A rental firm lends survey aircraft to quarries, land surveyors and road builders. It needs an unmanned aircraft that takes off and lands vertically on a small clearing, then cruises on a fixed wing while a camera maps the ground. Crews change weekly. Many are new to the aircraft and some are rough with it. It must go together only the right way round, survive hard landings and poor packing, and let worn or broken parts be changed at the depot.

It travels in a van and is rigged on site by two people. It works in full summer sun, dust and light rain, from grass and gravel.

The maker is a light-aircraft workshop. It has woodworking, machining, sheet-metal, welding, plastics-forming, printing, painting and electronics departments, but no laminating room. Its suppliers offer castings, mouldings, forgings, extrusions, springs, composite tube, motors and electronics.

| Need | Target or limit |
|---|---|
| Yearly volume | 100 |
| Take-off mass, by the operating class | 25 kg at most |
| Payload | 3 kg |
| Cruise with full payload | 2.5 h at 25 m/s or more |
| Hover per flight, on 80 % of the charge | 4 min |
| Gusts and turns | 3 g at 25 kg |
| Touchdown | 1 m/s |
| Span, ready to fly | 3.6 m at most |
| Largest piece in the van | 2.2 x 1.6 m at most |
| Rigging | two people, 15 min |
| Weather | 0 to 40 °C, full sun, light rain |
| Standard camera | 1.1 kg, body 80 long x 100 wide x 65 high; lens 62 across, standing 33 out below; full frame, 35 mm focal length; four M3 on 64 x 80 |

---

x runs forward from the wing's trailing edge, y to the left, z up from the ground. Sizes are in mm.

**1. Energy for 2.5 hours: petrol**

At 25 kg the aircraft weighs 245 N. I assume a lift-to-drag ratio of 9 with four stopped rotors in the wind, so drag is 27 N. At 28 m/s and 65 % propeller efficiency that takes 1.2 kW, or 1.3 kW with the generator.

- *All electric:* 1.3 kW x 2.5 h = 3.2 kWh. Packs like the ones I use for lift hold 222 Wh in 1.4 kg, so this needs 20 kg of them. It loses.
- *Petrol:* at an assumed 0.6 kg/kWh it needs 2 kg. A 50 cc two-stroke of 3.5 kW has ample reserve.

The tank holds 4.1 litres, about 3 kg. It is centred at x 199, close to the estimated centre of gravity at 231, so burning 3 kg shifts the balance by only about 4 mm.

**2. Rising vertically: four fixed rotors**

Tilting rotors would save the pusher, but every tilt joint would carry full thrust and wear in rental use. Fixed rotors have only motor bearings.

- Each rotor lifts 61 N in hover and can give 100 N, 1.6 times the weight in all.
- A 559 disc needs 619 W ideally, and about 1.05 kW at 59 % overall efficiency. Four draw 95 A at 44.4 V.
- 80 % of 10 Ah then lasts 5.0 min. Propellers of 457 would draw 116 A and last 4.1 min, which leaves no margin.
- Hover torque is about 1.7 N m (920 W at 5,200 rpm). The direct-drive motors give 1.9 steadily and 3 at peak; full thrust needs 2.8.

The booms stand at y ±500, which leaves 115 between the lift discs and the pod. At the height of the lift discs, the pusher passes them with about 50 to spare.

**3. A pusher larger than its ground clearance**

The crank lies 126 above the ground and the 458 propeller has a radius of 229, so an upright blade would strike. Skids more than 100 taller would add drag and tip more easily. Instead, the starter's controller parks the blades level for take-off and landing, and the engine is started in the air. A servo works the choke. At 8,000 rpm the pitch speed is 34 m/s, above cruise.

**4. Wing and tail**

The wing has 0.93 m² and spans 3.2 m. With a lift coefficient of 1.3 it stalls at 18 m/s. A span of 3.6 m would save about 1 N of induced drag, but lengthen each panel by 200 and load its root more.

An inverted V ties both booms together with two panels, where a flat tail with fins needs three. Its projected area is 0.245 m² in plan, 0.93 m behind the centre of gravity: a tail volume of about 0.8.

Aileron load is about 0.34 N m at 30 m/s and full throw, for an assumed hinge coefficient of 0.3. The servos give 0.6 N m steadily through 1:1 links. The six surface servos leave through the lower skins, each on its own flush cover.

**5. Skins without laminating**

Painted polycarbonate sheet, 0.8 thick, is formed and bonded onto plywood ribs and spruce stringers. It takes knocks well but grows far more than wood. The glue is cured at 35 °C, so skins at 55 °C in the sun see 20 K x 65e-6 x 2,300 MPa = 3 MPa. Flat bays 29 wide buckle at about 6.3 MPa. The widest stringer gap, 37 in the tail, gives only 3.9. Above the tail's servos the stringers stop for 60.5, as the covers' walls leave them less than 2 of depth. A flat skin alone would buckle there at about 1.4, so a second sheet, 0.5 thick, is bonded under it: 1.3 together gives 3.8. Bending in flight adds to the sun's 3 MPa and is still to be worked out.

Carbon tubes and aluminium joiners carry the bending.

| At 3 g | Moment | Stress |
|---|---|---|
| Wing joiner, aluminium 26 x 2.5 | 108 N m | 109 MPa |
| Outer spar, 18 x 15, at its sleeve's end | 51 N m | 172 MPa |
| Centre spar, 30 x 26.2, without relief from the booms | 240 N m | 216 MPa |

**6. Joints that strangers can close**

With its tail on, the core would be 2.23 m long, so the tail comes off. So do the outer wings. The front booms come off too, because they are exposed in a tumble: boom, motor and controller change as one unit.

- *Wings* plug onto the bent joiners, and an M4 screw locks each incidence pin.
- *Front booms* slide over a sleeve with 0.5 play a side, for the scatter of two extrusions. A latch closes the joint, and three M4 screws draw the sleeve onto the boom's floor to stop rocking. The sleeve's groove passes the catch nuts on the outer flank only, so left and right can't be swapped.
- *The tail* plugs in on two spigots with thumb screws.
- Connectors mate blind. Their floating contacts bear no joint load.

Full thrust bends a boom by 50 N m at its front wing bolt. Beside it, at the 15 mm lead hole, the nominal stress is 36 MPa.

**7. Petrol beside 44 volts**

Frame B closes the fuel bay from the belly up to a sponge seal under the wing, and its lead holes are potted. Belly holes air and drain the bay. The ignition unit sits outside, on the firewall. The starter's 44 V lead and the carburettor's servos are still in the fuel bay; they need a sealed conduit and box before release. Only paint keeps petrol from cracking the polycarbonate; the shells there need a lining unless chipped samples survive it. The arming plug cuts rotors and starter; the kill switch stops the ignition.

**8. Camera and landing**

The camera looks between the skids. At the ground its view reaches about 45 to each side, and the skids start at 48. Gel mounts of 5 N/mm let the tray bounce at about 21 Hz with the camera, well under the rotors' 87. A silicone gaiter, 0.5 thick, closes the gap round the lens to dust and spray. A straight sleeve 8 long would add about 19 N/mm to the four mounts' 20; this one is folded into a roll, which bends instead of stretching and adds about 0.3 by a rough sum.

If the foam skids give 15 at an even force in a 1 m/s touchdown, the aircraft sees 4.4 g. The floor under a full tank then reaches 42 MPa, against roughly 60 for birch plywood. A force that rises steadily doubles that to 84, so flat-crushing foam or a stronger floor must be chosen before release.

**Making 100 a year**

- Skins, pod shells, hatch, fairing: vacuum-formed polycarbonate, routed. They need draft and open shapes.
- Flat ribs, webs, frames, floor: laser-cut birch plywood with tabs and notches.
- Saddles, servo bays, ailerons, fittings: sintered PA12, mostly hollow; closed cells have outlets for powder. Each aileron is split to fit common printers.
- Booms, sleeves, hardpoints: sawn aluminium profile, drilled in jigs.
- Motor plates: milled. Pins and standoffs: turned. Joiners: bent tube, hard anodised against contact with carbon.
- Tank: rotomoulded polyethylene.
- Bought: engine, motors, controllers, propellers, servos, packs, carbon tubes, connectors, camera, moulded lens gaiter, radio.

**Assembly and service**

1. Slide the frames onto the floor's shoulders; add shelves, firewall, power board and tank.
2. Draw in the leads, bond on the shells, then the skids and the lens gaiter.
3. Fit engine, camera, bus bars and avionics deck.
4. Bolt on the centre wing, then the booms; join and plug on the tail.
5. Strap in the packs before the first outer wing. One 1.25 kg panel, 0.9 m beyond the skid, tips with 1.13 kg m. The rest, still without propellers, resists with 1.39, but only 1.16 without packs, which leaves no margin. Even 1.39 is only 1.2 times the load, too little on rough grass, so a prop stands under that side's boom whenever only one wing is on. About the boom the rest resists with 9.7, against 0.6. The prop is a foam block 120 high, 20 less than the boom's underside, for uneven ground; it is to travel in the aircraft's kit, and isn't in the model yet.
6. Plug on the wings, balance, test, then fit the propellers.

Leads run inside wing and booms, with a plug at each transport joint. The hatch opens on four thumb screws. Boom caps and tapers unscrew to reach the controllers.

**Check against the brief**

| Target | Verdict |
|---|---|
| 100 a year | Processes suit it; not costed |
| 25 kg | Met only by limiting petrol. My dry budget was 19.9 kg with camera; I estimate 22.2 |
| 3 kg payload | Met in mass, but with only 0.9 kg of petrol; the gel mounts are to be tested with it at touchdown |
| 2.5 h with full payload | **Missed:** about 1.1 h. With the 1.1 kg camera, 2.8 kg of petrol gives about 3.5 h; to be tested |
| 25 m/s | 28 by calculation; to be tested |
| 4 min hover | 5.0 by calculation; to be tested |
| 3 g | Joiner has reserve: 109 MPa against 240 at yield. The carbon tubes' strength is to be got from the supplier; glued joints and nylon fittings to be load-tested |
| 1 m/s touchdown | Not shown until foam and floor are settled; then to be tested |
| Span 3.6 m | Met: 3.2 m |
| Van piece 2.2 x 1.6 m | Met: 1.96 x 1.45 m over probe and joiners, or 1.56 m wide if the rear blades are left pointing outward |
| 15 min rigging | Ten screws, two latches and the prop under a boom; to be tested |
| Weather | To be tested, the tail skins in the sun first; a soft gaiter closes the gap round the lens |
| Camera | Fits; its view clears the skids by only about 3, to be tested |
| Only the right way round | **Missed:** both hands of lift propeller fit every motor, and all propellers fit back to front; each kind needs its own offset drive pin, with a blind hole in the hub's seat only. The bridged arming plug also fits a lift pack's QS8 socket and would short it; it needs a connector type of its own |
| Poor packing, depot repair | Not shown; the glued pitot tube stands out 300 and needs a guard and a removable seat |
| Grass and gravel | Belly 32 up and the tank's vent hose 20, or 17 and 5 with the skids pressed 15; to be tested |

The excess mass is the price of plastic skins and aluminium booms. For 2.5 h the full payload needs 2 kg of petrol, so at least 1.1 kg must come off them, and 1.5 if the starter-generator weighs 500 g; where, and at what cost in toughness, has to be worked out. Or would the buyer accept 1.5 kg of payload for that time? Two more weak spots remain. I allow 150 g for the starter-generator, and a geared one may weigh 300 to 500 g, which comes off the petrol. The connector between wing and boom fits only this boom, so it must be made to order.

**Short of petrol**

The model that follows doesn't have these savings in mass yet. The missing petrol holds up its release until the mass is found or the buyer agrees. So do the other changes called for above.

design.py (build123d, millimetres) builds the pieces and their assembly, and ends with product, the parts list, where each made piece names the folder of its shop programs. Its other words: bodies: what moves as one, the first standing still; joins: how the copies of a body hold; joints: a tree, each at 0 in the pose drawn; loops: pins that close a linkage; cables: drawn only; order: each copy with the way it comes from, and how far; show: about six seconds of the product at work; yearly: how many are made in a year; spec: the ratings, loads, sizes and flows of such a product; drives: what moves each axis; tools: tool points with their payload; balances: it walks, flies, swims or balances. Part 1 of 6:

FILE: design.py
"""Petrol quadplane for survey flights: four lift rotors on two booms, a pusher engine and an inverted-V tail.

x points forward from the wing's trailing edge, y to the left, z up from the soles of the skids.
"""

import functools
import math

from build123d import *


# Stock and fits
BOND = 0.15  # epoxy line between a skin and what it lies on
SEAM = 0.085  # half of the epoxy line between two skins
SKIN = 0.8
SHELL = 1.2
RIB, PLY, THICK_PLY = 3, 4, 6  # birch plywood
CORE = SKIN + BOND
LINER = SHELL + BOND
TAB, TAB_PLAY = 20, 0.2
SLIDE = 0.4  # play of a printed piece that is pushed on by hand
CLEAR = {2.5: 2.9, 3: 3.4, 4: 4.5, 5: 5.5, 6: 6.6}
PITCH = {2.5: 0.45, 3: 0.5, 4: 0.7, 5: 0.8, 6: 1}
NUTS = {2.5: (5, 2, 0), 3: (5.5, 2.4, 4), 4: (7, 3.2, 5), 5: (8, 4.7, 0), 6: (10, 5.2, 7)}  # across flats, height, and height with a locking collar
INSERT_L = 6
LEAD_IN = 2  # chamfer of joiners, and of the mouths for joiners and spigots
PEG_PLAY, PEG_TRAVEL = 0.2, 1  # of two printed pegs, one sits in a round hole and the other in a slot that is so much longer
DOWEL_D, DOWEL_L, DOWEL_HOLE = 3, 8, 3.1  # a dowel sets the depth and roll of each bonded tube that has a lock's cross hole
CLINCH = {2.5: (6.3, 1.5, 4.2), 4: (7.9, 2, 5.4)}  # self-clinching nuts: body, its height, and the hole

# Wing
WING_Z, INCIDENCE, DIHEDRAL = 184, 1, 5.3
ROOT_CHORD, TIP_CHORD, TIP_SWEEP = 345, 190, 112
WING_FOIL = (0.14, 0.04)  # thickness and camber of NACA 4414
EDGE_HALF, EDGE_BREAK = 1.3, 0.7  # blunt trailing edge of two drawn skins
CENTRE_HALF, ROOT_Y, PANEL_SPAN, TIP_SPAN = 478, 522, 1040, 42
LAP = 12  # how far saddles and tips reach into the skins
SPAR_X, SPAR_Z, SPAR_D, SPAR_BORE, SPAR_HALF = 242, 13, 30, 26.2, 484
REAR_SPAR_X, REAR_SPAR_Z, SMALL_TUBE_D, SMALL_TUBE_BORE = 92, 10, 12, 10
SLEEVE_FROM, SLEEVE_L, BUSH_L = 10, 300, 90
OUTER_SPAR_Z, OUTER_SPAR_D, OUTER_SPAR_BORE, OUTER_SPAR_L = 10, 18, 15, 820
JOINER_D, JOINER_WALL, JOINER_R, JOINER_IN, JOINER_OUT = 26, 2.5, 150, 140, 205
JOINER_PIN_Y, JOINER_PIN = 496, (4, 35)  # a dowel through the saddle sets the joiner's depth and roll
CENTRE_RIBS = (200, 340)
OUTER_RIBS = (150, 290, 400, 600, 770, 930)
STRINGER, STRINGER_PLAY, RIB_TAB = (2.5, 6), 0.6, 6  # spruce sticks under the skins; tabs place the ribs in the webs
CENTRE_STRINGERS = ((53, 83, 109, 136, 163, 190, 216, 242, 266, 294), (53, *range(83, 308, 28)))  # x under the upper skin and on the lower
LONG_STRINGERS = ((312, 284), (285, 269), (256, 256), (228, 228), (199, 213), (169, 198), (140, 182))  # x at the root and at the tip; two flank the spar
SHORT_STRINGERS = ((110, 173), (81, 157), (52, 140))  # they end at the aileron
STRINGER_FROM, BAY_STRINGER_FROM, BAY_BREAKS = 13.5, 496, 4  # so many lower ones break off at the servo's bay
CENTRE_STRINGER_L, LONG_STRINGER_L, SHORT_STRINGER_L, STUB_STRINGER_L, BAY_STRINGER_L = 930, 1012, 390, 424, 530
NOSE_STRIP_T, NOSE_STRIP_DEPTH = 0.5, 10  # both skins lap on it, 12 wide or more
EDGE_STRIP, EDGE_STRIP_FROM, EDGE_STRIP_L = (2, 19.5), 15, 388  # fills the trailing edge
POWER_LANE, POWER_LANE_Z, POWER_SLOT, PAIR_PITCH = 280, 10, (32, 18), 13
SIGNAL_LANE, SIGNAL_LANE_Z = 180, 13
POWER_ENTRY, SIGNAL_ENTRY = (24, 76), (14, 44)  # openings in the upper skin, under the fairing
PIN_X, PIN_Z, PIN_D, PIN_L, PIN_CHAMFER, LOCK_AT, LOCK_SEAT = 125, 11, 8, 22, 0.8, 12, 24  # incidence pin and its lock
PIN_DOWEL_AT, PIN_DOWEL_L, PIN_DOWEL_HOLE, LOCK_HOLE = 17, 14, 3.02, 5  # a dowel through the root rib turns the pin's thread to the lock's hole
WING_BOLTS, WING_BOLT_SEAT = ((70, 205), (322, 215)), 205  # station and top of the boss; height of the washer's seat
BOLT_SLEEVE_D, BOLT_SLEEVE_WALL, M6_WASHER = 9, 0.75, (12, 6.4, 1.6)  # steel sleeves keep the bolts' preload off the nylon
BOLT_FLOAT = 0.8  # a bolt may stand so far off its sleeve's axis
ROOT_WEB, SADDLE_WALL, SADDLE_WEB, FITTING_WALL = 2.5, 2, 3, 1.9  # the last in wing tips and apex
WING_BOLT_Y, HARD_RIB_T, BOSS_D, WING_SEAT_Z = 60, 8, 17, 171
BOSS_COLLAR = (22, 2)  # bonded to the lower skin round each boss, it keeps petrol vapour out of the wing

# Control surfaces and their links
AILERON_FROM, AILERON_CHORD, AILERON_HORN, AILERON_THROW = 405, 0.24, 490, 20
AILERON_GAP = 2
AILERON_JOINT = 723
AILERON_PEGS, AILERON_PEG = ((-14, 1.5), (-30, 3.5)), (4, 6)  # from the hinge, the second in the slot; diameter and length
AILERON_LUGS = (420, AILERON_JOINT, 1025)
SHROUD = 4  # the skins end this far ahead of a hinge line
WEB_FROM, LUG_H, WIRE_D, WIRE_POINT = 11, 7, 2, 0.5
WIRE_BORE, WIRE_WAY, FUNNEL = 2.05, 2.8, (5, 1.5)  # reamed where the wire bears, wider where it only passes; lead-in
WIRE_POCKET = (9, 15, 27)  # in the tip's upper side: width, from and to
FLAP_WALL = 0.9
LINK_L, ARM_R, ARM_T, BALL_W, EYE_D, LINK_SHANK = 70, 24, 3, 6, 9, 18
HORN_ROOT = (-28, -10)
ARM_SLOT = (28, 7)
BAY_X, BAY_Z, BAY_FRONT, BAY_SIDE, BAY_H = (52.5, 107), (-35, 5.5), 134, 8, 6.5  # a servo's bay, measured from its horn
COVER_T, COVER_LAP, COVER_GAP, COVER_R, COVER_SCREW_Z = 2.5, 11, 0.4, 3, -8  # flush cover that carries the servo
SERVO_L, SERVO_W, SERVO_AXIS, SERVO_DOWN, SERVO_UP, SERVO_ARM_Z, SERVO_EAR_T = 35.5, 15, 8, 19, 10, 12, 2
SERVO_HOLES = (-12, 31.5)
CARB_THROW, CARB_ARM_R = 37.5, 12  # throttle and choke

# Tail
TAIL_X, TAIL_CHORD, APEX_Z, TAIL_BOOM_Z = -882, 245, 500, 167
TAIL_FOIL = (0.10, 0)
TAIL_HINGE, TAIL_THROW = 74, 25
TAIL_FROM, TAIL_TO, TAIL_LAP, TAIL_GAP = 38, 578, 7, 1
TAIL_SPLIT = (TAIL_FROM + TAIL_TO) / 2
FLAP_L = TAIL_SPLIT - TAIL_FROM - TAIL_GAP - 2
FLAP_HORN = FLAP_L - 11.5
TAIL_SPAR_X, TAIL_SPAR_FROM, TAIL_SPAR_L, TAIL_LANE = 202, 26, 560, 108
TAIL_WIRE_FROM, TAIL_WIRE_L = 4, 581
TAIL_RIBS = (140, 245, 340, 450)
TAIL_STRINGERS, TAIL_STRINGER_FROM, TAIL_STRINGER_L = (120, 149, 178, 215), (46, 308.5), 202  # between the servos' bays
TAIL_DOUBLERS, TAIL_DOUBLER_L = (278.25, 540.75), 60  # middles of the sheets that stiffen the upper skin over the servos
TAIL_BAY_FRONT = 136  # a servo's bay keeps a land of 2 on both sides of the spar's seat
APEX_SCREWS, APEX_SEAT = (126, 206), 8
APEX_PEGS, APEX_PEG, APEX_WEB = (166, 100), (6, 5), 3  # stations, the second in the slot; diameter and length
APEX_SCREW_HOLE = 4.8  # ISO 273 coarse for M4: the pegs alone locate the halves

# Booms
BOOM_Y, BOOM_Z, BOOM_H = 500, 163, 46
BOOM_W, BOOM_R, BOOM_WALL = 38, 15, 1.2
BOOM_NOSE, BOOM_SEAM, TAPER_X, TAIL_SEAM, BOOM_END = 880, 404, -420, -635, -905
CAP_L, TAIL_BOOM_D, TAIL_PIN_X, TAIL_PIN_SEAT, TAIL_PIN_FOOT = 33, 33, -615, 18.8, 20.4
CAP_LAP, TAPER_LAP, END_SCREWS = 18, 64, (871, -362, -408)  # cap and taper come off for the controllers
SPIGOT_D, SPIGOT_WALL, SPIGOT_HALF, SPIGOT_CHAMFER, TAIL_ROOT_WALL = 25, 1.5, 80, 1, 2
SPIGOT_DOWEL_X = -20  # from the seam
BUSH_COLLAR, BUSH_LAND, BUSH_WALL, BUSH_BORE = 2, 14, 1, 14  # long bushes carry the tail's plug and socket, and reach to the dowels
TAIL_TUBE_D, TAIL_TUBE_WALL, TAPER_WALL, TAPER_RING = 28, 1.4, 1.1, 10  # an aluminium tube in the taper carries the tail
BOOM_SLEEVE, SLEEVE_WALL, SLEEVE_PLAY, NOSE_LAP = (332, 554), 1.2, 0.5, 10  # it stops on the front hardpoint; its play covers both extrusions' scatter
SLEEVE_SCREWS, SLEEVE_SCREW_HOLE, BULKHEAD_SCREW = (424, 452, 536), 5, 590  # they draw sleeve and bulkhead down on the front boom's floor, so nothing rocks
BOOM_BOLTS, BOOM_BOLT_SEAT = (12, 320), 191  # stations, and height of the washers' seats
BOOM_ENTRIES, BOOM_ENTRY_D = (278, 296), 15
HARDPOINT_H, HARDPOINT_L, SINK_H, SINK_L, SINK_SCREW, CONTROLLER_SCREW = 9, 24, 6, 84, 25, 37
CONTROLLER = (64, 28, 14)
LATCH_X, LATCH_HOLES, LATCH_REACH, CATCH_HOLE, CATCH_PITCH = 393, (-6.5, -17), 13.2, 6, 8.5
NUT_WAY = (13.8, 16.4)  # the groove passes the nuts of latch and catch on the outer flank only, so the front booms can't be swapped
DRAIN_X, DRAIN_D, DRAIN_WALL, DRAIN_L = 609, 4, 0.5, 18
PLUG_D, PLUG_L, PLUG_NOSE = 19.8, 18, 8  # round connectors at the transport joints
POWER_PLUG_D, POWER_PLUG_L, POWER_PLUG_NOSE = 25, 22, 12
PLUG_FLAT, PLUG_PLAY = 1.5, 0.1  # two flats clock each round connector in its seat
PLUG_WALL, PLUG_FLOAT = 2.5, 0.5  # only the floating contacts touch, so no connector bears its joint's load
SADDLE_PLUG, SADDLE_PLUG_Z = (42, 18), (20.5, 28, 37, 45)  # between wing and boom; heights of its necks, face, nose and socket's back

# Lift rotors
FRONT_X, REAR_X = 828, -320
CONTROLLER_X = {FRONT_X: 690, REAR_X: -180}
PHASE_X, PHASE_D = {FRONT_X: 778, REAR_X: -270}, 10
PLATE_FROM, PLATE_TO, PLATE_D, PLATE_SEAT = 18, 29, 44, 25.5  # heights above the boom's axis
BAND_W, BAND_T, BAND_HALF, BAND_HOLE, BAND_GAP, BAND_BEND = 17, 1.5, 33, 28.5, 0.4, 1.5  # the gap is the band's bite: its screws draw the ears home on the plate
MOTOR_D, MOTOR_H, MOTOR_BASE_D = 68, 31, 52
MOTOR_PCD, PROP_PCD = 30, 18  # four M4 under the motor and four M3 for the propeller
LIFT_PROP_D, LIFT_PROP_PITCH, LIFT_HUB_H, PROP_PLATE_T = 559, 183, 12, 2
ROTOR_ANGLES = (-60, -60, 14, 4)

# Pod
POD_REAR, POD_CROWN, POD_NOSE, POD_HALF = -12, 700, 1030, 105
POD_KEEL, POD_CHINE, POD_SHOULDER, POD_BACK, POD_TOP, NOSE_Z = 32, 87, 172, 218, 283, 120
POD_DRAFT = 3
SILL_Z, FAIRING_TO, HATCH_TO, HATCH_GAP = 190, 352, 830, 0.6
HATCH_SCREWS, HATCH_SCREW_Y, HATCH_BAR_L = (440, 817), 28, 20
UNDER_COVER, COAT = SHELL + HATCH_GAP, 0.05  # what lies under a cover that comes off; paint under a screw's head
SEAL_W, SEAL_T, SEAL_STEM = 10, 1, 0.75  # T profile round the hatch; its stem is squeezed by a fifth
UNDER_SEAL = LINER + SEAL_T + BOND
TAPE_W, TAPE_T, TAPE_TO = 25, 0.3, 984  # glass tape behind the shells' seam
POD_VENTS, POD_VENT_Y, POD_VENT_D = (30, 320), 20, 12  # they air and drain the fuel bay at both ends
BAY_SEAL_W, BAY_SEAL_T, BAY_SEAL_SQUEEZE = 10, 6, 0.25  # sponge strip under the wing, which frame B presses
EDGE_SEAL, EDGE_SEAL_Z = 8, 178  # square sponge strip on the firewall, which the trailing edge presses by a quarter
SKID_Y, SKID_W, SKID_SOLE, SKID_RAKES = 60, 24, (32, 645), (27, 47)
SIDE_SCREW_X, SIDE_SCREW_Z = 3, (95, 156)
ANTENNA_X, ANTENNA_H, GNSS_X, GNSS_D = 50, 112, 535, 48
SEAT_D, SEAT_FLANGE, SEAT_H, KEY_HOLE = 12, 20, 7, 16  # seat of the whip antenna; plugged way to the wing bolts
PITOT_AT, PITOT_DROOP, PITOT_D, PITOT_L = (1020, 0, 150), 4.4, 6, 307
FRAMES = {"A": (56, PLY), "B": (332, PLY), "C": (450, PLY), "D": (604, PLY), "E": (827, PLY)}  # rear face and thickness
FLOOR_Z, FLOOR_HALF, WINDOW_TOP, SHELF_Z, SHELF_HALF = 50, 65, 125, 150, 86
FLOOR_STEP, FLOOR_STEPS = 2, {"A": -1, "B": 0, "C": 1, "D": 0, "E": -1}  # each frame slides on as far as a shoulder of the floor
WING_BLOCK, WING_BLOCK_SCREW = (20, 34, 16), 11
TANK_X, TANK, TANK_R, TANK_WALL, BUNG_Z, BUNG_D, NECK_L = 199, (218, 190, 114), 24, 2.2, 100, 25, 12  # 4.1 litres
SUMP_X, SUMP_D, SUMP_DEPTH, SUMP_R, SUMP_WINDOW = 168, (64, 48), 15, 8, 76  # aft of the middle, where the last petrol runs in a climb
TANK_STRAPS = (126, 260)
PROBE_X, PROBE_D, PROBE_L, PROBE_HEAD, PROBE_HOLE, PROBE_LIP, PROBE_BARB = 205, 10, 110, (24, 5), 16, 2, 0.5  # level probe in the tank's roof
VENT_D, VENT_HOSE_D, VENT_TOP, VENT_OUTLET_Z = 6, 8, (180, 162), 20  # the open vent is the overflow too, and wider than the filler
CAMERA_X, CAMERA, LENS_D, WINDOW_D, CAMERA_SCREWS = 529, (80, 100, 65), 62, 70, (64, 80)
DAMPER, TRAY_PITCH, DECK_PITCH = 12, (120, 100), (120, 148)
GAITER_D, GAITER_WALL, GAITER_Z, GAITER_FOOT = 73.6, 0.5, (40, 48), (70.2, 75.8, 1)  # heights of its collar's edge and its roll's top; the foot's bore, diameter and height
PACK_X, LIFT_PACK, SMALL_PACK = 722, (165, 64, 62), (105, 34, 24)
PACK_FOAM = 2
IGNITION_Z, IGNITION, IGNITION_SCREW, IGNITION_EAR = 195, (34, 62, 24), 38, (14, 2)  # outside the pod, on the firewall above the engine
FLOOR_WINDOWS = ((245, 50), (393, 88), (CAMERA_X, 104), (PACK_X, 116))  # middle and length
STRAP_W, STRAP_T, STRAP_PITCH = 20, 1.2, 80
QS8, XT90, XT30, PLUG_DEPTH = (31.5, 13), (20, 9), (10.2, 5.2), 8  # faces of the two-pole plugs
LIFT_SOCKET, SMALL_SOCKET = (0, 22), (-20, 0)  # on top of the packs, between the straps
BUS_AT, BUS_BLOCK, BUS_BAR, BUS_GAP = (398, -51), (53, 66, 8), (22, 48, 2), 3
BUS_PITCH, BUS_STUDS, BUS_EARS, BUS_PIN, BUS_SOCKET_H = 12, (35, 24), (17, 29.5), (5.5, 4.5), 16
CONICAL_WASHER = (11, 5.3, 1.2)  # DIN 6796 M5, pressed flat
FUSE_X = 438
STARTER_BOX, STARTER_BOX_SCREW = (56, 24, 20), 20  # the starter-generator's controller
COOLER_AT, COOLER, COOLER_SCREW, COOLER_WINDOW = (390, 118), (84, 44, 3), 36, (60, 28)  # its heat sink, in the air stream on the left side
COOLER_FINS, COOLER_FIN, COOLER_FIN_PITCH = 6, (1.6, 10), 8
POWER_BOARD_AT, POWER_BOARD = (395, 39), (90, 90)
AUTOPILOT = (80, 60)
POWER_SOCKETS = {  # on the power board
    "left aileron": (-39, 28), "left tail": (-39, 10), "right tail": (-39, -10), "right aileron": (-39, -28),
    "rotor 1": (-18, 15), "rotor 2": (-18, -15), "rotor 3": (-18, 5), "rotor 4": (-18, -5),
    "carburettor": (-27, 39), "ignition": (-13, 39), "kill switch": (0, 39), "camera": (13, 39), "fuel level": (26, 39),
    "battery 1": (39, 26), "battery 2": (39, 8), "generator": (39, -10), "starter": (-27, -39), "sensor": (-13, -39), "autopilot": (18, -39)}
AUTOPILOT_SOCKETS = {"power board": (-34, 0), "radio": (0, -25), "receiver": (0, 25), "air data": (34, 0)}
BOARD_T, BOARD_R, BOARD_HOLE, BOARD_EDGE, POST_H = 1.6, 3, 3.2, 4.5, 8
MODULE, MODULE_Y, MODULE_SCREW = (56, 30, 14), 52, 33  # radio and satellite receiver
SWITCH_PANEL_Z, SWITCH_PANEL, SWITCH_WINDOW = 118, (158, 60), (110, 48)  # on the left side, let into frames C and D
ARMING_AT, KILL_AT, DATA_AT = (-9, 11), (-37, -13), (31, -13)  # on that panel: forward and down
ARMING_BODY, ARMING_SCREW, ARMING_FACE, ARMING_BACK, ARMING_DEPTH = (38, 17), 24, 5, -22, 14
FITTINGS = ((-58, 84), (80, 169))  # feed and filler in the firewall; the filler lies above a full tank's level
HOSE_LOW = (-18, 55)  # the feed hose loops under the engine
PICK_UP_X, PICK_UP_TILT, PICK_UP_D, PICK_UP_L, PICK_UP_GAP = 180, 20, 12, 22, 0.3  # it hangs on its short hose, just off the sump's floor
IGNITION_LEAD, STARTER_LEAD, LEAD_HOLE = (62, 148), (80, 108), 14

# Engine and pusher
CRANK_Z, CYLINDER_X, HEAD_Y, HEAD_W = 126, -104, -112, 56
FLANGE_X, HUB_T, HUB_PCD, HUB_BOLT_HOLE, PILOT_D, PILOT_HOLE = -165, 20, 29, 5.2, 10, 10.1
WASHER_D, WASHER_T, WASHER_CHAMFER = 42, 4, 1.5
PUSHER_D, PUSHER_PITCH = 458, 254
ENGINE_MOUNT, ISOLATOR_D, ISOLATOR_H, ISOLATOR_STUD, STANDOFF_D, STANDOFF_L, LUG_T = (65, 80), 20, 15, 18, 12, 28, 6
STARTER_X, STARTER_D = (-76, -61), 62  # the engine is started in the air
CRANK_SENSOR_X, CRANK_SENSOR_TOP = (-151, -139), 27
THROTTLE_X, CHOKE_X, CARB_MOUTH, LEVER_Z = -42, -26, -18, 19  # the choke is worked by a servo, for the cold start in the air
SILENCER_Y, SILENCER_Z, SILENCER_D, SILENCER_X = 56, -56, 34, (-150, -48)

UP = (Align.CENTER, Align.CENTER, Align.MIN)
DOWN = (Align.CENTER, Align.CENTER, Align.MAX)
FAR = 4000
LEFT, RIGHT = 1, -1
OUTWARD = Rot(-90, 0, 0)  # z along +y
FORWARD = Rot(0, 90, 0)  # z along +x
AFT = Rot(0, -90, 0)
UNDER = Rot(180, 0, 0)


# ---------------------------------------------------------------- helpers

def rod(start, end, d):
    start, end = Vector(start), Vector(end)
    return Solid.make_cylinder(d / 2, (end - start).length, Plane(start, z_dir=end - start))


def funnel(start, end, wide, narrow):
    start, end = Vector(start), Vector(end)
    return Solid.make_cone(wide / 2, narrow / 2, (end - start).length, Plane(start, z_dir=end - start))


def slab(x=(-FAR, FAR), y=(-FAR, FAR), z=(-FAR, FAR)):
    (x0, x1), (y0, y1), (z0, z1) = sorted(x), sorted(y), sorted(z)
    return Solid.make_box(x1 - x0, y1 - y0, z1 - z0, Plane((x0, y0, z0)))


def peg_slot(place, d, depth):
    """It holds a peg across, and frees it along x, which points to the other peg."""
    with BuildPart() as slot:
        with BuildSketch(Plane(place)):
            SlotOverall(d + PEG_PLAY + PEG_TRAVEL, d + PEG_PLAY)
        extrude(amount=depth, both=True)
    return slot.part


def mirrored(piece):
    with BuildPart() as other:
        add(piece.mirror(Plane.XZ))
    return other.part


def across(y):
    """A sketch plane across the span: x forward, y up."""
    return Plane.XZ.offset(-y)


def facing(point, way):
    return Plane(point, z_dir=way).location


def spot(place, x=0, y=0, z=0):
    return (place * Pos(x, y, z)).position


def heading(place, x=0, y=0, z=0):
    return spot(place, x, y, z) - place.position


def twin(place):
    """The same place on the right side; its y is reversed."""
    flip = lambda v: (v.X, -v.Y, v.Z)
    return Plane(flip(place.position), x_dir=flip(heading(place, x=1)), z_dir=flip(heading(place, z=1))).location


def sides(*places):
    return [p for place in places for p in (place, twin(place))]


def flat_sides(thickness, *places):
    """Left and right place of a flat piece, which is turned over for the right side."""
    return [p for place in places for p in (place, twin(place) * Pos(0, 0, thickness) * Rot(180, 0, 0))]


def corners(pitch):
    return [(i * pitch[0] / 2, j * pitch[1] / 2) for i in (-1, 1) for j in (-1, 1)]


def on_circle(d):
    return corners((d / math.sqrt(2), d / math.sqrt(2)))


def plate(outline, thickness):
    with BuildPart() as part:
        extrude(outline, thickness, dir=(0, 0, 1))
    return part.part


# ---------------------------------------------------------------- aerofoils

def wing_at(span):
    """Trailing edge, chord and aerofoil at a station of the outer wing."""
    part = span / PANEL_SPAN
    return TIP_SWEEP * part, ROOT_CHORD + (TIP_CHORD - ROOT_CHORD) * part, WING_FOIL


CENTRE = wing_at(0)
TAIL = (0, TAIL_CHORD, TAIL_FOIL)


def foil_point(station, v, inset=0):
    """A point of a NACA four-digit section: v runs from -1 (trailing edge, below) through 0 (nose) to 1."""
    edge, chord, (thick, camber) = station

    def point(v):
        s = v * v
        half = 5 * thick * chord * (0.2969 * abs(v) - 0.126 * s - 0.3516 * s**2 + 0.2843 * s**3 - 0.1036 * s**4) + EDGE_HALF * s
        mean = camber * chord * ((0.8 * s - s * s) / 0.16 if s < 0.4 else (0.2 + 0.8 * s - s * s) / 0.36)
        return Vector(edge + chord * (1 - s), mean + math.copysign(half, v))

    way = (point(v + 1e-4) - point(v - 1e-4)).normalized()
    return point(v) + Vector(-way.Y, way.X) * inset


def foil_steps(station, back):
    end = math.sqrt(1 - back / station[1])
    return [end * k / 16 for k in range(-16, 17)]


def foil_heights(station, x, inset=0):
    """Lower and upper surface at x."""
    v = math.sqrt(1 - (x - station[0]) / station[1])
    return foil_point(station, -v).Y + inset, foil_point(station, v).Y - inset * 1.03


def closed(points, *tail):
    curve = Edge.make_spline(points, parameters=list(range(len(points))))
    rest = [points[-1], *tail, points[0]]
    return Face(Wire([curve, *(Edge.make_line(a, b) for a, b in zip(rest, rest[1:]))]))


def foil(station, inset=0, back=EDGE_BREAK):
    """The section, or what lies inset inside it, ending back ahead of the trailing edge."""
    points = [foil_point(station, v, inset) for v in foil_steps(station, back)]
    lip = EDGE_HALF - EDGE_BREAK
    return closed(points) if inset else closed(points, Vector(station[0], lip), Vector(station[0], -lip))


def foil_solid(stations, y0, y1, inset=0, back=EDGE_BREAK):
    return Solid.make_loft([(across(y) * foil(stations(y), inset, back)).outer_wire() for y in (y0, y1)], ruled=True)


def constant(station):
    return lambda y: station


def skin(stations, y0, y1, side):
    with BuildPart() as shell:
        add(foil_solid(stations, y0, y1))
        add(foil_solid(stations, y0 - 1, y1 + 1, SKIN), mode=Mode.SUBTRACT)
        add(slab(z=(side * SEAM, side * FAR)), mode=Mode.INTERSECT)
    return shell.part


def both_skins(lines):
    """A stringer's line is its x at the root and at the tip, and its skin: 1 above, -1 below."""
    return [(*line, side) for side in (1, -1) for line in lines]


CENTRE_LINES = [(x, x, side) for side, row in zip((1, -1), CENTRE_STRINGERS) for x in row]
TAIL_LINES = both_skins([(x, x) for x in TAIL_STRINGERS])


def on_line(stations, span, line):
    """Where a stringer's line crosses a station, as v."""
    (root, tip, side), (edge, chord, _) = line, stations(span)
    return side * math.sqrt(1 - (root + (tip - root) * span / PANEL_SPAN - edge) / chord)


def under_skin(stations, span, length, line):
    """On the glue line inside a skin: x along the span, z out through the skin."""
    point = lambda y, shift=0: across(y).from_local_coords(foil_point(stations(y), on_line(stations, y, line) + shift, CORE))
    along, middle = point(span + length) - point(span), span + length / 2
    return Plane(point(span), x_dir=along, z_dir=along.cross(point(middle, 1e-3) - point(middle))).location


def stringer(length):
    with BuildPart() as stick:
        Box(length, *STRINGER, align=(Align.MIN, Align.CENTER, Align.MAX))
    return stick.part


def rib_section(stations, span, lines):
    """What lies inside the skins, notched for the stringers and rebated for the nose strip."""
    station = stations(span)
    with BuildSketch() as section:
        add(foil(station, CORE, 20))
        with Locations((station[0] + station[1] - NOSE_STRIP_DEPTH - 0.5, 0)):
            Rectangle(100, 100, align=(Align.MIN, Align.CENTER), mode=Mode.SUBTRACT)
        add(foil(station, CORE + NOSE_STRIP_T + BOND, 30))
        for v in (on_line(stations, span, line) for line in lines):
            point = foil_point(station, v, CORE)
            out = foil_point(station, v) - point
            with Locations(Location(point, math.degrees(math.atan2(out.Y, out.X)))):
                Rectangle(2 * STRINGER[1] + 2 * BOND, STRINGER[0] + STRINGER_PLAY, mode=Mode.SUBTRACT)
    return section.sketch


def edge_frame(stations, span, v):
    """On the chord line at the nose (v = 0) or the trailing edge (v = 1); y runs along that edge."""
    start, onward = (Vector(foil_point(stations(y), v).X, y, 0) for y in (span, span + 100))
    return Plane(start, x_dir=(onward - start).cross(Vector(0, 0, 1)), z_dir=(0, 0, 1)).location


def nose_solid(stations, span, length, inset):
    return edge_frame(stations, span, 0).inverse() * foil_solid(stations, span - 30, span + length + 30, inset, 30)


def nose_strip(stations, span, length):
    with BuildPart() as strip:
        add(nose_solid(stations, span, length, CORE) & slab((-NOSE_STRIP_DEPTH, FAR), (0, length)))
        add(nose_solid(stations, span, length, CORE + NOSE_STRIP_T), mode=Mode.SUBTRACT)
    return strip.part


def edge_strip_section():
    """Corners as (x, z)."""
    (low_0, high_0), (low_1, high_1) = (foil_heights(CENTRE, x, CORE) for x in EDGE_STRIP)
    return [(x, round(z, 2)) for x, z in ((EDGE_STRIP[0], low_0), (EDGE_STRIP[1], low_1), (EDGE_STRIP[1], high_1), (EDGE_STRIP[0], high_0))]


def edge_strip(length):
    with BuildPart() as strip:
        with BuildSketch(Plane.XZ):
            Polygon(*edge_strip_section(), align=None)
        extrude(amount=length / 2, both=True)
    return strip.part


def hinge_point(station, x):
    """Middle and nose radius of a control surface that is hinged at x."""
    low, high = foil_heights(station, x)
    return Vector(x, (low + high) / 2), (high - low) / 2 - 0.4


def aileron_hinge(span):
    edge, chord, _ = station = wing_at(span)
    return hinge_point(station, edge + AILERON_CHORD * chord)


def aileron_frame(span):
    """On the aileron's hinge line: x forward, y down, z outward along the hinge."""
    a, b = (across(s).from_local_coords(aileron_hinge(s)[0]) for s in (span, span + 1))
    return Plane(a, x_dir=(b - a).cross(Vector(0, 0, 1)), z_dir=b - a).location


def tail_frame(span):
    return Plane((TAIL_HINGE, span, 0), x_dir=(1, 0, 0), z_dir=(0, 1, 0)).location


WING = Pos(0, 0, WING_Z) * Rot(0, -INCIDENCE, 0)
ROOT = Pos(0, ROOT_Y, 0) * Rot(DIHEDRAL, 0, 0)  # the left outer wing on the centre wing
PANEL = WING * ROOT
BOOM = Pos(0, BOOM_Y, BOOM_Z)
TAIL_SLOPE = math.degrees(math.atan2(APEX_Z - TAIL_BOOM_Z, BOOM_Y))
TAIL_SPAN = math.hypot(APEX_Z - TAIL_BOOM_Z, BOOM_Y)
APEX = Pos(TAIL_X, 0, APEX_Z)
FIN = APEX * Rot(-TAIL_SLOPE, 0, 0)  # the left tail panel: y runs from the apex down to the boom
ENGINE = Pos(0, 0, CRANK_Z)
FLAP_STATIONS = (TAIL_FROM + TAIL_GAP, TAIL_TO - TAIL_GAP - FLAP_L)
WING_BOSSES = [(spot(WING.inverse(), x, 0, WING_Z + 10).X, side * WING_BOLT_Y) for x, _ in WING_BOLTS for side in (LEFT, RIGHT)]


# ---------------------------------------------------------------- centre wing

def centre_openings(side):
    with BuildSketch() as openings:
        with Locations(*WING_BOSSES):
            Circle(BOSS_D / 2 + (1 if side > 0 else 0.5))
        if side > 0:
            for lane, size in ((POWER_LANE, POWER_ENTRY), (SIGNAL_LANE, SIGNAL_ENTRY)):
                with Locations((lane, 0)):
                    RectangleRounded(*size, 6)
    return openings.sketch


def centre_skin(side):
    with BuildPart() as part:
        add(skin(constant(CENTRE), -CENTRE_HALF, CENTRE_HALF, side))
        extrude(centre_openings(side), 50, both=True, mode=Mode.SUBTRACT)
    return part.part


def make_centre_skin_upper():
    return centre_skin(1)


def make_centre_skin_lower():
    return centre_skin(-1)


def centre_rib_outline():
    with BuildSketch() as outline:
        add(rib_section(constant(CENTRE), 0, CENTRE_LINES))
        with Locations((SPAR_X, SPAR_Z)):
            Circle(SPAR_D / 2 + 0.1, mode=Mode.SUBTRACT)
        with Locations((REAR_SPAR_X, REAR_SPAR_Z)):
            Circle(SMALL_TUBE_D / 2 + 0.1, mode=Mode.SUBTRACT)
        with Locations((POWER_LANE, POWER_LANE_Z)):
            SlotOverall(*POWER_SLOT, mode=Mode.SUBTRACT)
        with Locations((SIGNAL_LANE + 8, SIGNAL_LANE_Z)):
            SlotOverall(54, 18, mode=Mode.SUBTRACT)
        with Locations((136, 12)):
            SlotOverall(26, 14, mode=Mode.SUBTRACT)
    return outline.sketch


def make_centre_rib():
    return plate(centre_rib_outline(), RIB)


def make_centre_stringer():
    return stringer(CENTRE_STRINGER_L)


def make_centre_nose_strip():
    return nose_strip(constant(CENTRE), 0, CENTRE_STRINGER_L)


def make_centre_edge_strip():
    return edge_strip(CENTRE_STRINGER_L)


def bolt_way(x, y, seat):
    """Takes a sleeve below the seat, and a washer and a bolt's head above it."""
    return rod((x, y, BOOM_Z), (x, y, seat), BOLT_SLEEVE_D + 0.2) + rod((x, y, seat), (x, y, POD_TOP), M6_WASHER[0] + 2 * BOLT_FLOAT)


def make_hard_rib():
    """Takes the lift from the spars to two of the four wing bolts."""
    level, (collar_d, collar_t) = WING.inverse(), BOSS_COLLAR
    inside = foil_solid(constant(CENTRE), -collar_d, collar_d, CORE, 20)
    with BuildPart() as rib:
        extrude(Plane.XZ * centre_rib_outline(), HARD_RIB_T / 2, both=True)
        for x, top in WING_BOLTS:
            add(level * rod((x, 0, WING_SEAT_Z), (x, 0, top), BOSS_D))
            floor = max(foil_heights(CENTRE, x + end * collar_d / 2, CORE)[0] for end in (-1, 1))
            add(inside & level * rod((x, 0, WING_SEAT_Z), (x, 0, spot(WING, x, 0, floor + collar_t).Z), collar_d))
            add(level * bolt_way(x, 0, WING_BOLT_SEAT), mode=Mode.SUBTRACT)
    return rib.part


def tube(d, bore, length):
    with BuildPart() as part:
        with BuildSketch():
            Circle(d / 2)
            Circle(bore / 2, mode=Mode.SUBTRACT)
        extrude(amount=length)
    return part.part


WING_BOLT_SLEEVE_L, BOOM_BOLT_SLEEVE_L = WING_BOLT_SEAT - WING_SEAT_Z, BOOM_BOLT_SEAT - BOOM_Z - BOOM_H / 2


def make_wing_bolt_sleeve():
    return tube(BOLT_SLEEVE_D, BOLT_SLEEVE_D - 2 * BOLT_SLEEVE_WALL, WING_BOLT_SLEEVE_L)


def make_boom_bolt_sleeve():
    return tube(BOLT_SLEEVE_D, BOLT_SLEEVE_D - 2 * BOLT_SLEEVE_WALL, BOOM_BOLT_SLEEVE_L)


def make_centre_spar():
    return tube(SPAR_D, SPAR_BORE, 2 * SPAR_HALF)


def make_rear_spar():
    return tube(SMALL_TUBE_D, SMALL_TUBE_BORE, 2 * SPAR_HALF)


KINK = Pos(SPAR_X, ROOT_Y - SPAR_Z * math.tan(math.radians(DIHEDRAL / 2)), SPAR_Z)
JOINER_PIN_AT = JOINER_PIN_Y - KINK.position.Y


def make_joiner():
    """Bent to the dihedral; the origin is the kink."""
    angle = math.radians(DIHEDRAL)
    with BuildPart() as joiner:
        with BuildLine(Plane.YZ) as path:
            FilletPolyline((-JOINER_IN, 0), (0, 0), (JOINER_OUT * math.cos(angle), JOINER_OUT * math.sin(angle)), radius=JOINER_R)
        with BuildSketch(across(-JOINER_IN)):
            Circle(JOINER_D / 2)
            Circle(JOINER_D / 2 - JOINER_WALL, mode=Mode.SUBTRACT)
        sweep(path=path.wire())
        chamfer([face.outer_wire().edge() for face in joiner.faces().filter_by(GeomType.PLANE)], LEAD_IN)
        add(rod((-JOINER_D, JOINER_PIN_AT, 0), (JOINER_D, JOINER_PIN_AT, 0), JOINER_PIN[0] + 0.1), mode=Mode.SUBTRACT)
    return joiner.part


def boom_section(grow=0):
    with BuildSketch() as section:
        RectangleRounded(BOOM_W + 2 * grow, BOOM_H + 2 * grow, BOOM_R + grow)
    return section.sketch.face()


def boom_solid(x0, x1, grow=0):
    return Solid.extrude(Plane.YZ.offset(x0) * boom_section(grow), (x1 - x0, 0, 0))


def span_rod(x, z, y0, y1, d):
    return rod((x, y0, z), (x, y1, z), d)


def flatted(d, z0, z1, play=0):
    """A round connector's body with its two flats, or its seat."""
    half = d / 2 - PLUG_FLAT + play
    return rod((0, 0, z0), (0, 0, z1), d + 2 * play) & slab(y=(-half, half))


WING_PLUG = Pos(SIGNAL_LANE, 0, SIGNAL_LANE_Z) * OUTWARD


SADDLE_PLUG_X = sum(BOOM_ENTRIES) / 2


@functools.cache
def make_saddle_left():
    """Closes the centre wing, sits on the boom and plugs into it, and takes the outer wing's joiner, pin and plug."""
    level, centre, inner = WING.inverse(), constant(CENTRE), CENTRE_HALF - LAP
    boom, (half_l, half_w) = level * BOOM, (size / 2 + 0.1 for size in SADDLE_PLUG)
    socket = boom * Pos(SADDLE_PLUG_X, 0, 0)
    with BuildPart() as room:
        add(foil_solid(centre, inner - 1, ROOT_Y, CORE + SADDLE_WALL, 50))
        add(foil_solid(centre, CENTRE_HALF + SADDLE_WEB, ROOT_Y, SADDLE_WALL, 52))
        add(ROOT * slab(y=(-SADDLE_WEB, 50)), mode=Mode.SUBTRACT)
        add(slab((BOOM_BOLTS[1] - 11, FAR), (BOOM_Y - half_w - 4, FAR)), mode=Mode.SUBTRACT)
        add(boom * boom_solid(-50, 400, SADDLE_WALL), mode=Mode.SUBTRACT)
        for x, z, start, end, d in ((SPAR_X, SPAR_Z, inner - 2, ROOT_Y, 36), (REAR_SPAR_X, REAR_SPAR_Z, inner - 2, SPAR_HALF + 3, 17),
                                    (SIGNAL_LANE, SIGNAL_LANE_Z, ROOT_Y - PLUG_L - 5, ROOT_Y, 26)):
            add(span_rod(x, z, start, end, d), mode=Mode.SUBTRACT)
            add(slab((x - 1.5, x + 1.5), (start, FAR)), mode=Mode.SUBTRACT)
        add(slab(x=(PIN_X - 7, PIN_X + 7), y=(ROOT_Y - PIN_L - 6, FAR)), mode=Mode.SUBTRACT)
        add(socket * slab((SPAR_X - SADDLE_PLUG_X, FAR), (-half_w - 2, FAR)), mode=Mode.SUBTRACT)
    with BuildPart() as saddle:
        add(foil_solid(centre, CENTRE_HALF + 2 * SEAM, ROOT_Y + 3))
        add(foil_solid(centre, inner, CENTRE_HALF + 1, CORE, 14))
        add(ROOT * slab(y=(0, 50)), mode=Mode.SUBTRACT)
        add(level * rod((BOOM_BOLTS[0], BOOM_Y, BOOM_Z + 20), (BOOM_BOLTS[0], BOOM_Y, BOOM_BOLT_SEAT + 1), 26))
        add(room.part, mode=Mode.SUBTRACT)
        add(boom * boom_solid(-50, 400), mode=Mode.SUBTRACT)
        for x in BOOM_BOLTS:
            add(level * bolt_way(x, BOOM_Y, BOOM_BOLT_SEAT), mode=Mode.SUBTRACT)
        add(socket * slab((-half_l, half_l), (-half_w, half_w), (0, SADDLE_PLUG_Z[3] + 0.1)), mode=Mode.SUBTRACT)
        add(slab((POWER_LANE - PAIR_PITCH + 1, POWER_LANE + PAIR_PITCH), (BOOM_Y - half_w - 3, BOOM_Y), (POWER_LANE_Z - 6, POWER_LANE_Z + 6)), mode=Mode.SUBTRACT)
        add(rod((SPAR_X - JOINER_PIN[1] / 2 - 2, JOINER_PIN_Y, SPAR_Z), (POWER_LANE, JOINER_PIN_Y, SPAR_Z), JOINER_PIN[0] + 0.2), mode=Mode.SUBTRACT)
        add(span_rod(SPAR_X, SPAR_Z, inner - 1, SPAR_HALF + SEAM, SPAR_D + 0.2), mode=Mode.SUBTRACT)
        add(span_rod(SPAR_X, SPAR_Z, inner, ROOT_Y + 5, SPAR_BORE + 0.1), mode=Mode.SUBTRACT)
        add(span_rod(SPAR_X, SPAR_Z, ROOT_Y - 7, ROOT_Y + 5, SPAR_BORE + 1), mode=Mode.SUBTRACT)
        add(span_rod(REAR_SPAR_X, REAR_SPAR_Z, inner - 1, SPAR_HALF + SEAM, SMALL_TUBE_D + 0.2), mode=Mode.SUBTRACT)
        add(ROOT * WING_PLUG * flatted(PLUG_D, -PLUG_L, 1, PLUG_PLAY), mode=Mode.SUBTRACT)
        add(ROOT * span_rod(SIGNAL_LANE, SIGNAL_LANE_Z, -70, 0, 12), mode=Mode.SUBTRACT)
        add(ROOT * span_rod(PIN_X, PIN_Z, -PIN_L - 1, 1, PIN_D + SLIDE), mode=Mode.SUBTRACT)
        for z0, z1, d in ((PIN_Z, LOCK_SEAT, LOCK_HOLE), (LOCK_SEAT, 40, 9.6)):
            add(ROOT * rod((PIN_X, -LOCK_AT, z0), (PIN_X, -LOCK_AT, z1), d), mode=Mode.SUBTRACT)
    return saddle.part


def make_saddle_right():
    return mirrored(make_saddle_left())


# ---------------------------------------------------------------- outer wings

def aileron_cutout():
    """What is trimmed off both skins for the aileron."""
    edge = [(aileron_hinge(span)[0].X + SHROUD, span) for span in (AILERON_FROM, PANEL_SPAN + 10)]
    with BuildSketch() as cutout:
        Polygon((0, AILERON_FROM), *edge, (0, PANEL_SPAN + 10), align=None)
        fillet(cutout.vertices().group_by(Axis.Y)[0].sort_by(Axis.X)[-1], 2.5)
    return cutout.sketch


COVER_X = (BAY_X[0] - COVER_LAP, BAY_X[1] + COVER_LAP)


def cover_outline(grow=0):
    """Seen from above: x forward, y outward along the hinge."""
    with BuildSketch() as outline:
        with Locations((sum(COVER_X) / 2, sum(BAY_Z) / 2)):
            RectangleRounded(COVER_X[1] - COVER_X[0] + 2 * grow, BAY_Z[1] - BAY_Z[0] + 2 * grow, COVER_R + grow)
    return outline.sketch


def servo_opening(link):
    """What a servo's cover takes of the lower skin."""
    way = heading(link, x=1)
    return cover_outline(COVER_GAP).moved(Pos(link.position.X, link.position.Y) * Rot(0, 0, math.degrees(math.atan2(way.Y, way.X))))


@functools.cache
def outer_skin(side):
    with BuildPart() as part:
        add(skin(wing_at, 2 * SEAM, PANEL_SPAN - 2 * SEAM, side))
        extrude(aileron_cutout(), 50, both=True, mode=Mode.SUBTRACT)
        if side < 0:
            extrude(servo_opening(AILERON_LINK), 50, both=True, mode=Mode.SUBTRACT)
    return part.part


def make_wing_skin_upper_left():
    return outer_skin(1)


def make_wing_skin_lower_left():
    return outer_skin(-1)


def make_wing_skin_upper_right():
    return mirrored(outer_skin(1))


def make_wing_skin_lower_right():
    return mirrored(outer_skin(-1))


@functools.cache
def make_root_rib_left():
    with BuildPart() as rib:
        add(foil_solid(wing_at, 0, LAP, CORE, 14))
        add(foil_solid(wing_at, ROOT_WEB, LAP + 1, CORE + 1.5, 30), mode=Mode.SUBTRACT)
        for x, z, depth, d in ((SPAR_X, SPAR_Z, 24, 36), (PIN_X, PIN_Z, PIN_L + 2, 15), (SIGNAL_LANE, SIGNAL_LANE_Z, PLUG_L + 2, 25)):
            add(span_rod(x, z, 1, depth, d))
        add(funnel((SPAR_X, 0, SPAR_Z), (SPAR_X, SLEEVE_FROM, SPAR_Z), SPAR_BORE + 2 * LEAD_IN, SPAR_BORE), mode=Mode.SUBTRACT)
        add(span_rod(SPAR_X, SPAR_Z, SLEEVE_FROM, 30, SPAR_D + 0.2), mode=Mode.SUBTRACT)
        add(span_rod(PIN_X, PIN_Z, -1, PIN_L, PIN_D + 0.2), mode=Mode.SUBTRACT)
        add(rod((PIN_X, PIN_DOWEL_AT, PIN_Z - PIN_D), (PIN_X, PIN_DOWEL_AT, PIN_Z + PIN_D), DOWEL_HOLE), mode=Mode.SUBTRACT)
        add(WING_PLUG * flatted(PLUG_D, -1, PLUG_L, PLUG_PLAY), mode=Mode.SUBTRACT)
        add(span_rod(SIGNAL_LANE, SIGNAL_LANE_Z, 0, 30, 12), mode=Mode.SUBTRACT)
    return rib.part


def make_root_rib_right():
    return mirrored(make_root_rib_left())


def make_incidence_pin():
    """The lock screw goes through it, and clamps it to the roof of its bore in the saddle."""
    with BuildPart() as pin:
        Cylinder(PIN_D / 2, 2 * PIN_L)
        chamfer(pin.edges().filter_by(GeomType.CIRCLE), PIN_CHAMFER)
        add(span_rod(0, -LOCK_AT, -PIN_D, PIN_D, 4), mode=Mode.SUBTRACT)  # M4
        add(span_rod(0, PIN_DOWEL_AT, -PIN_D, PIN_D, PIN_DOWEL_HOLE), mode=Mode.SUBTRACT)
    return pin.part


def make_sleeve():
    return tube(SPAR_D, SPAR_BORE, SLEEVE_L)


def make_outer_spar():
    return tube(OUTER_SPAR_D, OUTER_SPAR_BORE, OUTER_SPAR_L)

def make_spar_bush():
    """Its collar stops on the sleeve's end."""
    with BuildPart() as bush:
        Cylinder(SPAR_BORE / 2 - 0.1, BUSH_L, align=UP)
        chamfer(bush.faces().sort_by(Axis.Z)[0].edges(), 0.4)
        with Locations((0, 0, BUSH_L)):
            Cylinder(SPAR_D / 2, 2, align=UP)
        with Locations((SPAR_Z - OUTER_SPAR_Z, 0, 0)):
            Hole(OUTER_SPAR_D / 2 + 0.1)
    return bush.part


def make_long_stringer():
    return stringer(LONG_STRINGER_L)


def make_short_stringer():
    return stringer(SHORT_STRINGER_L)


def make_stub_stringer():
    return stringer(STUB_STRINGER_L)


def make_bay_stringer():
    return stringer(BAY_STRINGER_L)


@functools.cache
def make_wing_nose_strip_left():
    return nose_strip(wing_at, STRINGER_FROM, LONG_STRINGER_L)


def make_wing_nose_strip_right():
    return mirrored(make_wing_nose_strip_left())


def make_wing_edge_strip():
    return edge_strip(EDGE_STRIP_L)


def behind_web(hinge):
    """What a rib loses to a control surface and its web; a tab stays."""
    with BuildSketch() as room:
        with Locations((hinge.X + WEB_FROM + RIB + 0.1, hinge.Y)):
            Rectangle(400, 100, align=(Align.MAX, Align.CENTER))
            Rectangle(2 * RIB, RIB_TAB, mode=Mode.SUBTRACT)
    return room.sketch


def wing_rib(number):
    span = OUTER_RIBS[number - 1] + RIB
    station, inboard = wing_at(span), span < AILERON_FROM
    with BuildSketch() as outline:
        add(rib_section(wing_at, span, both_skins(LONG_STRINGERS + SHORT_STRINGERS * inboard)))
        if inboard:  # the servo's lead passes here
            low, high = foil_heights(station, 195)
            with Locations((195, (low + high) / 2)):
                SlotOverall(0.15 * station[1], high - low - 23, mode=Mode.SUBTRACT)
        else:
            add(behind_web(aileron_hinge(span)[0]), mode=Mode.SUBTRACT)
        on_sleeve = span < SLEEVE_FROM + SLEEVE_L
        with Locations((SPAR_X, SPAR_Z if on_sleeve else OUTER_SPAR_Z)):
            Circle((SPAR_D if on_sleeve else OUTER_SPAR_D) / 2 + 0.1, mode=Mode.SUBTRACT)
    return plate(outline.sketch, RIB)


def make_wing_rib_1():
    return wing_rib(1)


def make_wing_rib_2():
    return wing_rib(2)


def make_wing_rib_3():
    return wing_rib(3)


def make_wing_rib_4():
    return wing_rib(4)


def make_wing_rib_5():
    return wing_rib(5)


def make_wing_rib_6():
    return wing_rib(6)


def servo_window():
    with BuildSketch() as window:
        with Locations((SERVO_L / 2 - SERVO_AXIS, 0)):
            Rectangle(SERVO_L + 0.4, SERVO_W + 0.4)
        with Locations(*[(x, 0) for x in SERVO_HOLES]):
            Circle(CLEAR[2.5] / 2)
    return window.sketch


def round_link(stations, link, inset):
    """The panel near a link, in the link's coordinates: x forward, y down, z outward."""
    span = link.position.Y
    return link.inverse() * foil_solid(stations, span - 70, span + 30, inset, 30)


def cover_screws(stations, link):
    """On the lower surface, z along the normal, in the panel's coordinates."""
    places = []
    for x in (BAY_X[0] - COVER_LAP / 2, BAY_X[1] + COVER_LAP / 2):
        p = spot(link, x, 0, COVER_SCREW_Z)
        low = lambda dx, dy: foil_heights(stations(p.Y + dy), p.X + dx)[0]
        places.append(facing((p.X, p.Y, low(0, 0)), (low(0.5, 0) - low(-0.5, 0), low(0, 0.5) - low(0, -0.5), -1)))
    return places


def servo_bay(stations, link, spar, front=BAY_FRONT):
    """Bonded to skin, web and spar; spar: its x, z and diameter."""
    inside, local = round_link(stations, link, CORE), link.inverse()
    screws = [local * place for place in cover_screws(stations, link)]
    rear, inner, outer = WEB_FROM + RIB + 0.1, BAY_Z[0] - BAY_SIDE, BAY_Z[1] - 0.1
    with BuildPart() as room:
        add(Pos(0, -BAY_H, 0) * inside)
        add(slab(x=(COVER_X[1] + 2, FAR), y=(2, FAR)), mode=Mode.SUBTRACT)
        add(slab(y=(3, FAR), z=(-FAR, BAY_Z[0] - 1)), mode=Mode.SUBTRACT)  # a deep beam takes the servo's push to the spar
    with BuildPart() as recess:
        extrude(Plane.XZ * cover_outline(COVER_GAP), 30, dir=(0, 1, 0))
        add(round_link(stations, link, COVER_T), mode=Mode.SUBTRACT)
    with BuildPart() as bay:
        add(inside)
        add(slab((rear, front), (0, FAR), (inner, outer)), mode=Mode.INTERSECT)
        add(room.part, mode=Mode.SUBTRACT)
        for place in screws:
            add(place * rod((0, 0, -COVER_T - 1), (0, 0, -COVER_T - INSERT_L - 1), 9))
        add(recess.part, mode=Mode.SUBTRACT)
        add(slab(x=BAY_X, z=(BAY_Z[0], FAR)), mode=Mode.SUBTRACT)
        add(slab(x=(rear + 4, COVER_X[0] - BAY_SIDE), z=(BAY_Z[0], outer - 5)), mode=Mode.SUBTRACT)
        add(local * span_rod(spar[0], spar[1], 0, PANEL_SPAN, spar[2] + 0.2), mode=Mode.SUBTRACT)
        for place in screws:
            add(place * rod((0, 0, 0), (0, 0, -COVER_T - INSERT_L - 2), 4), mode=Mode.SUBTRACT)
    return bay.part


def servo_cover(stations, link):
    """Lies flush in the lower skin; the servo is screwed to its wall and comes out with it."""
    wall = (-SERVO_ARM_Z - RIB, -SERVO_ARM_Z)
    with BuildPart() as cover:
        extrude(Plane.XZ * cover_outline(), 30, dir=(0, 1, 0))
        add(round_link(stations, link, COVER_T), mode=Mode.SUBTRACT)
        add(slab((BAY_X[0] + 1, BAY_X[1] - 1), (-SERVO_W / 2 - 2.2, 30), wall))
        add(link.inverse() * foil_solid(stations, link.position.Y - 70, link.position.Y + 30), mode=Mode.INTERSECT)
        extrude(Pos(LINK_L, 0, wall[0]) * servo_window(), RIB, dir=(0, 0, 1), mode=Mode.SUBTRACT)
        add(slab((LINK_L - ARM_SLOT[0] / 2, LINK_L + ARM_SLOT[0] / 2), z=((ARM_T - ARM_SLOT[1]) / 2, FAR)), mode=Mode.SUBTRACT)
        with Locations(*[link.inverse() * place for place in cover_screws(stations, link)]):
            CounterSinkHole(CLEAR[3] / 2, 3.36, COVER_T + 1, 90)
    return cover.part


AILERON_LINK = aileron_frame(AILERON_HORN)


@functools.cache
def make_aileron_servo_bay_left():
    return servo_bay(wing_at, AILERON_LINK, (SPAR_X, OUTER_SPAR_Z, OUTER_SPAR_D))


@functools.cache
def make_aileron_servo_cover_left():
    return servo_cover(wing_at, AILERON_LINK)


def make_aileron_servo_bay_right():
    return mirrored(make_aileron_servo_bay_left())


def make_aileron_servo_cover_right():
    return mirrored(make_aileron_servo_cover_left())


WEB_PLACE = Pos(WEB_FROM + RIB, 0, 0) * Rot(0, -90, 0)  # x along the hinge, y down


def hinge_length(span):
    return (aileron_frame(span).position - aileron_frame(AILERON_FROM).position).length


def make_aileron_web():
    ends = []
    for span in (AILERON_FROM, PANEL_SPAN):
        face = spot(aileron_frame(span), WEB_FROM)
        ends.append([(hinge_length(span), face.Z - z) for z in foil_heights(wing_at(face.Y), face.X, CORE)])
    with BuildSketch() as outline:
        Polygon(ends[0][1], ends[1][1], ends[1][0], ends[0][0], align=None)
        with Locations(*[(hinge_length(span), 0) for span in AILERON_LUGS]):
            Rectangle(RIB + TAB_PLAY, LUG_H + TAB_PLAY, mode=Mode.SUBTRACT)
        skew = (WEB_FROM + RIB / 2) * heading(AILERON_LINK, z=1).X
        with Locations(*[(hinge_length(span + RIB / 2) + skew, 0) for span in OUTER_RIBS if span > AILERON_FROM]):
            Rectangle(RIB + 3 * TAB_PLAY, RIB_TAB + TAB_PLAY, mode=Mode.SUBTRACT)
    return plate(outline.sketch, RIB)


def make_hinge_lug():
    with BuildSketch() as outline:
        with Locations(((WEB_FROM + RIB) / 2, 0)):
            Rectangle(WEB_FROM + RIB, LUG_H)
        with Locations((WEB_FROM + RIB + 2, 0)):
            Rectangle(4, LUG_H + 4)
        Circle(LUG_H / 2)
        Circle(WIRE_BORE / 2, mode=Mode.SUBTRACT)
    return plate(outline.sketch, RIB)


def wire(length):
    with BuildPart() as part:
        Cylinder(WIRE_D / 2, length, align=UP)
        chamfer(part.edges().filter_by(GeomType.CIRCLE), WIRE_POINT)
    return part.part


def wire_funnel(way):
    """Leads the wire, which comes along z or against it, into a wall whose face is z = 0."""
    return funnel((0, 0, -0.2 * way), (0, 0, FUNNEL[1] * way), FUNNEL[0], WIRE_BORE - 0.2)


AILERON_WIRE_L = 655


def make_aileron_wire():
    return wire(AILERON_WIRE_L)


def flap_section(edge, centre, radius, inset=0):
    """A round nose about the hinge, and straight flanks to the trailing edge."""
    tips = [Vector(edge, side * 1.0) + (centre - Vector(edge, 0)) * (0.12 * inset) for side in (1, -1)]
    radius -= inset
    touch = []
    for tip, side in zip(tips, (-1, 1)):
        reach = tip - centre
        angle = math.atan2(reach.Y, reach.X) + side * math.acos(radius / reach.length)
        touch.append(centre + Vector(math.cos(angle), math.sin(angle)) * radius)
    nose = Edge.make_three_point_arc(touch[0], centre + Vector(radius, 0), touch[1])
    return Wire([Edge.make_line(tips[0], touch[0]), nose, Edge.make_line(touch[1], tips[1]), Edge.make_line(tips[1], tips[0])])


def aileron_solid(y0, y1, inset=0):
    return Solid.make_loft([across(y) * flap_section(wing_at(y)[0], *aileron_hinge(y), inset) for y in (y0, y1)], ruled=True)


def horn_slot(top):
    return slab((HORN_ROOT[0] - 0.1, HORN_ROOT[1] + 0.1), (top, 20), (-0.1, ARM_T + 0.1))


def aileron_half(y0, y1, bulkheads):
    with BuildPart() as half:
        add(aileron_solid(y0, y1))
        for a, b in zip(bulkheads, bulkheads[1:]):
            add(aileron_solid(a + 5, b - 5, FLAP_WALL), mode=Mode.SUBTRACT)
        root, tip = aileron_frame(AILERON_FROM), aileron_frame(PANEL_SPAN)
        add(rod(root.position, tip.position, WIRE_BORE), mode=Mode.SUBTRACT)
        add(rod(aileron_frame(bulkheads[0] + 10).position, aileron_frame(bulkheads[-1] - 10).position, WIRE_WAY), mode=Mode.SUBTRACT)
        for a, b in zip(bulkheads, bulkheads[1:]):
            add(aileron_frame(a + 5) * wire_funnel(-1), mode=Mode.SUBTRACT)
            add(aileron_frame((a + b) / 2) * rod((0, 0, 0), (15, 0, 0), 6), mode=Mode.SUBTRACT)  # the powder runs out here
        for span in AILERON_LUGS:
            half_slot = RIB / 2 + (0.3 if span == AILERON_JOINT else 1)  # the middle lug locates the aileron
            add(aileron_frame(span) * slab((-6, 20), (-20, 20), (-half_slot, half_slot)), mode=Mode.SUBTRACT)
    return half.part


def aileron_pegs():
    """On the joint between the halves: x along the line through both pegs, z outward."""
    (x0, y0), (x1, y1) = AILERON_PEGS
    return [aileron_frame(AILERON_JOINT) * Pos(x, y, 0) * Rot(0, 0, math.degrees(math.atan2(y0 - y1, x0 - x1))) for x, y in AILERON_PEGS]
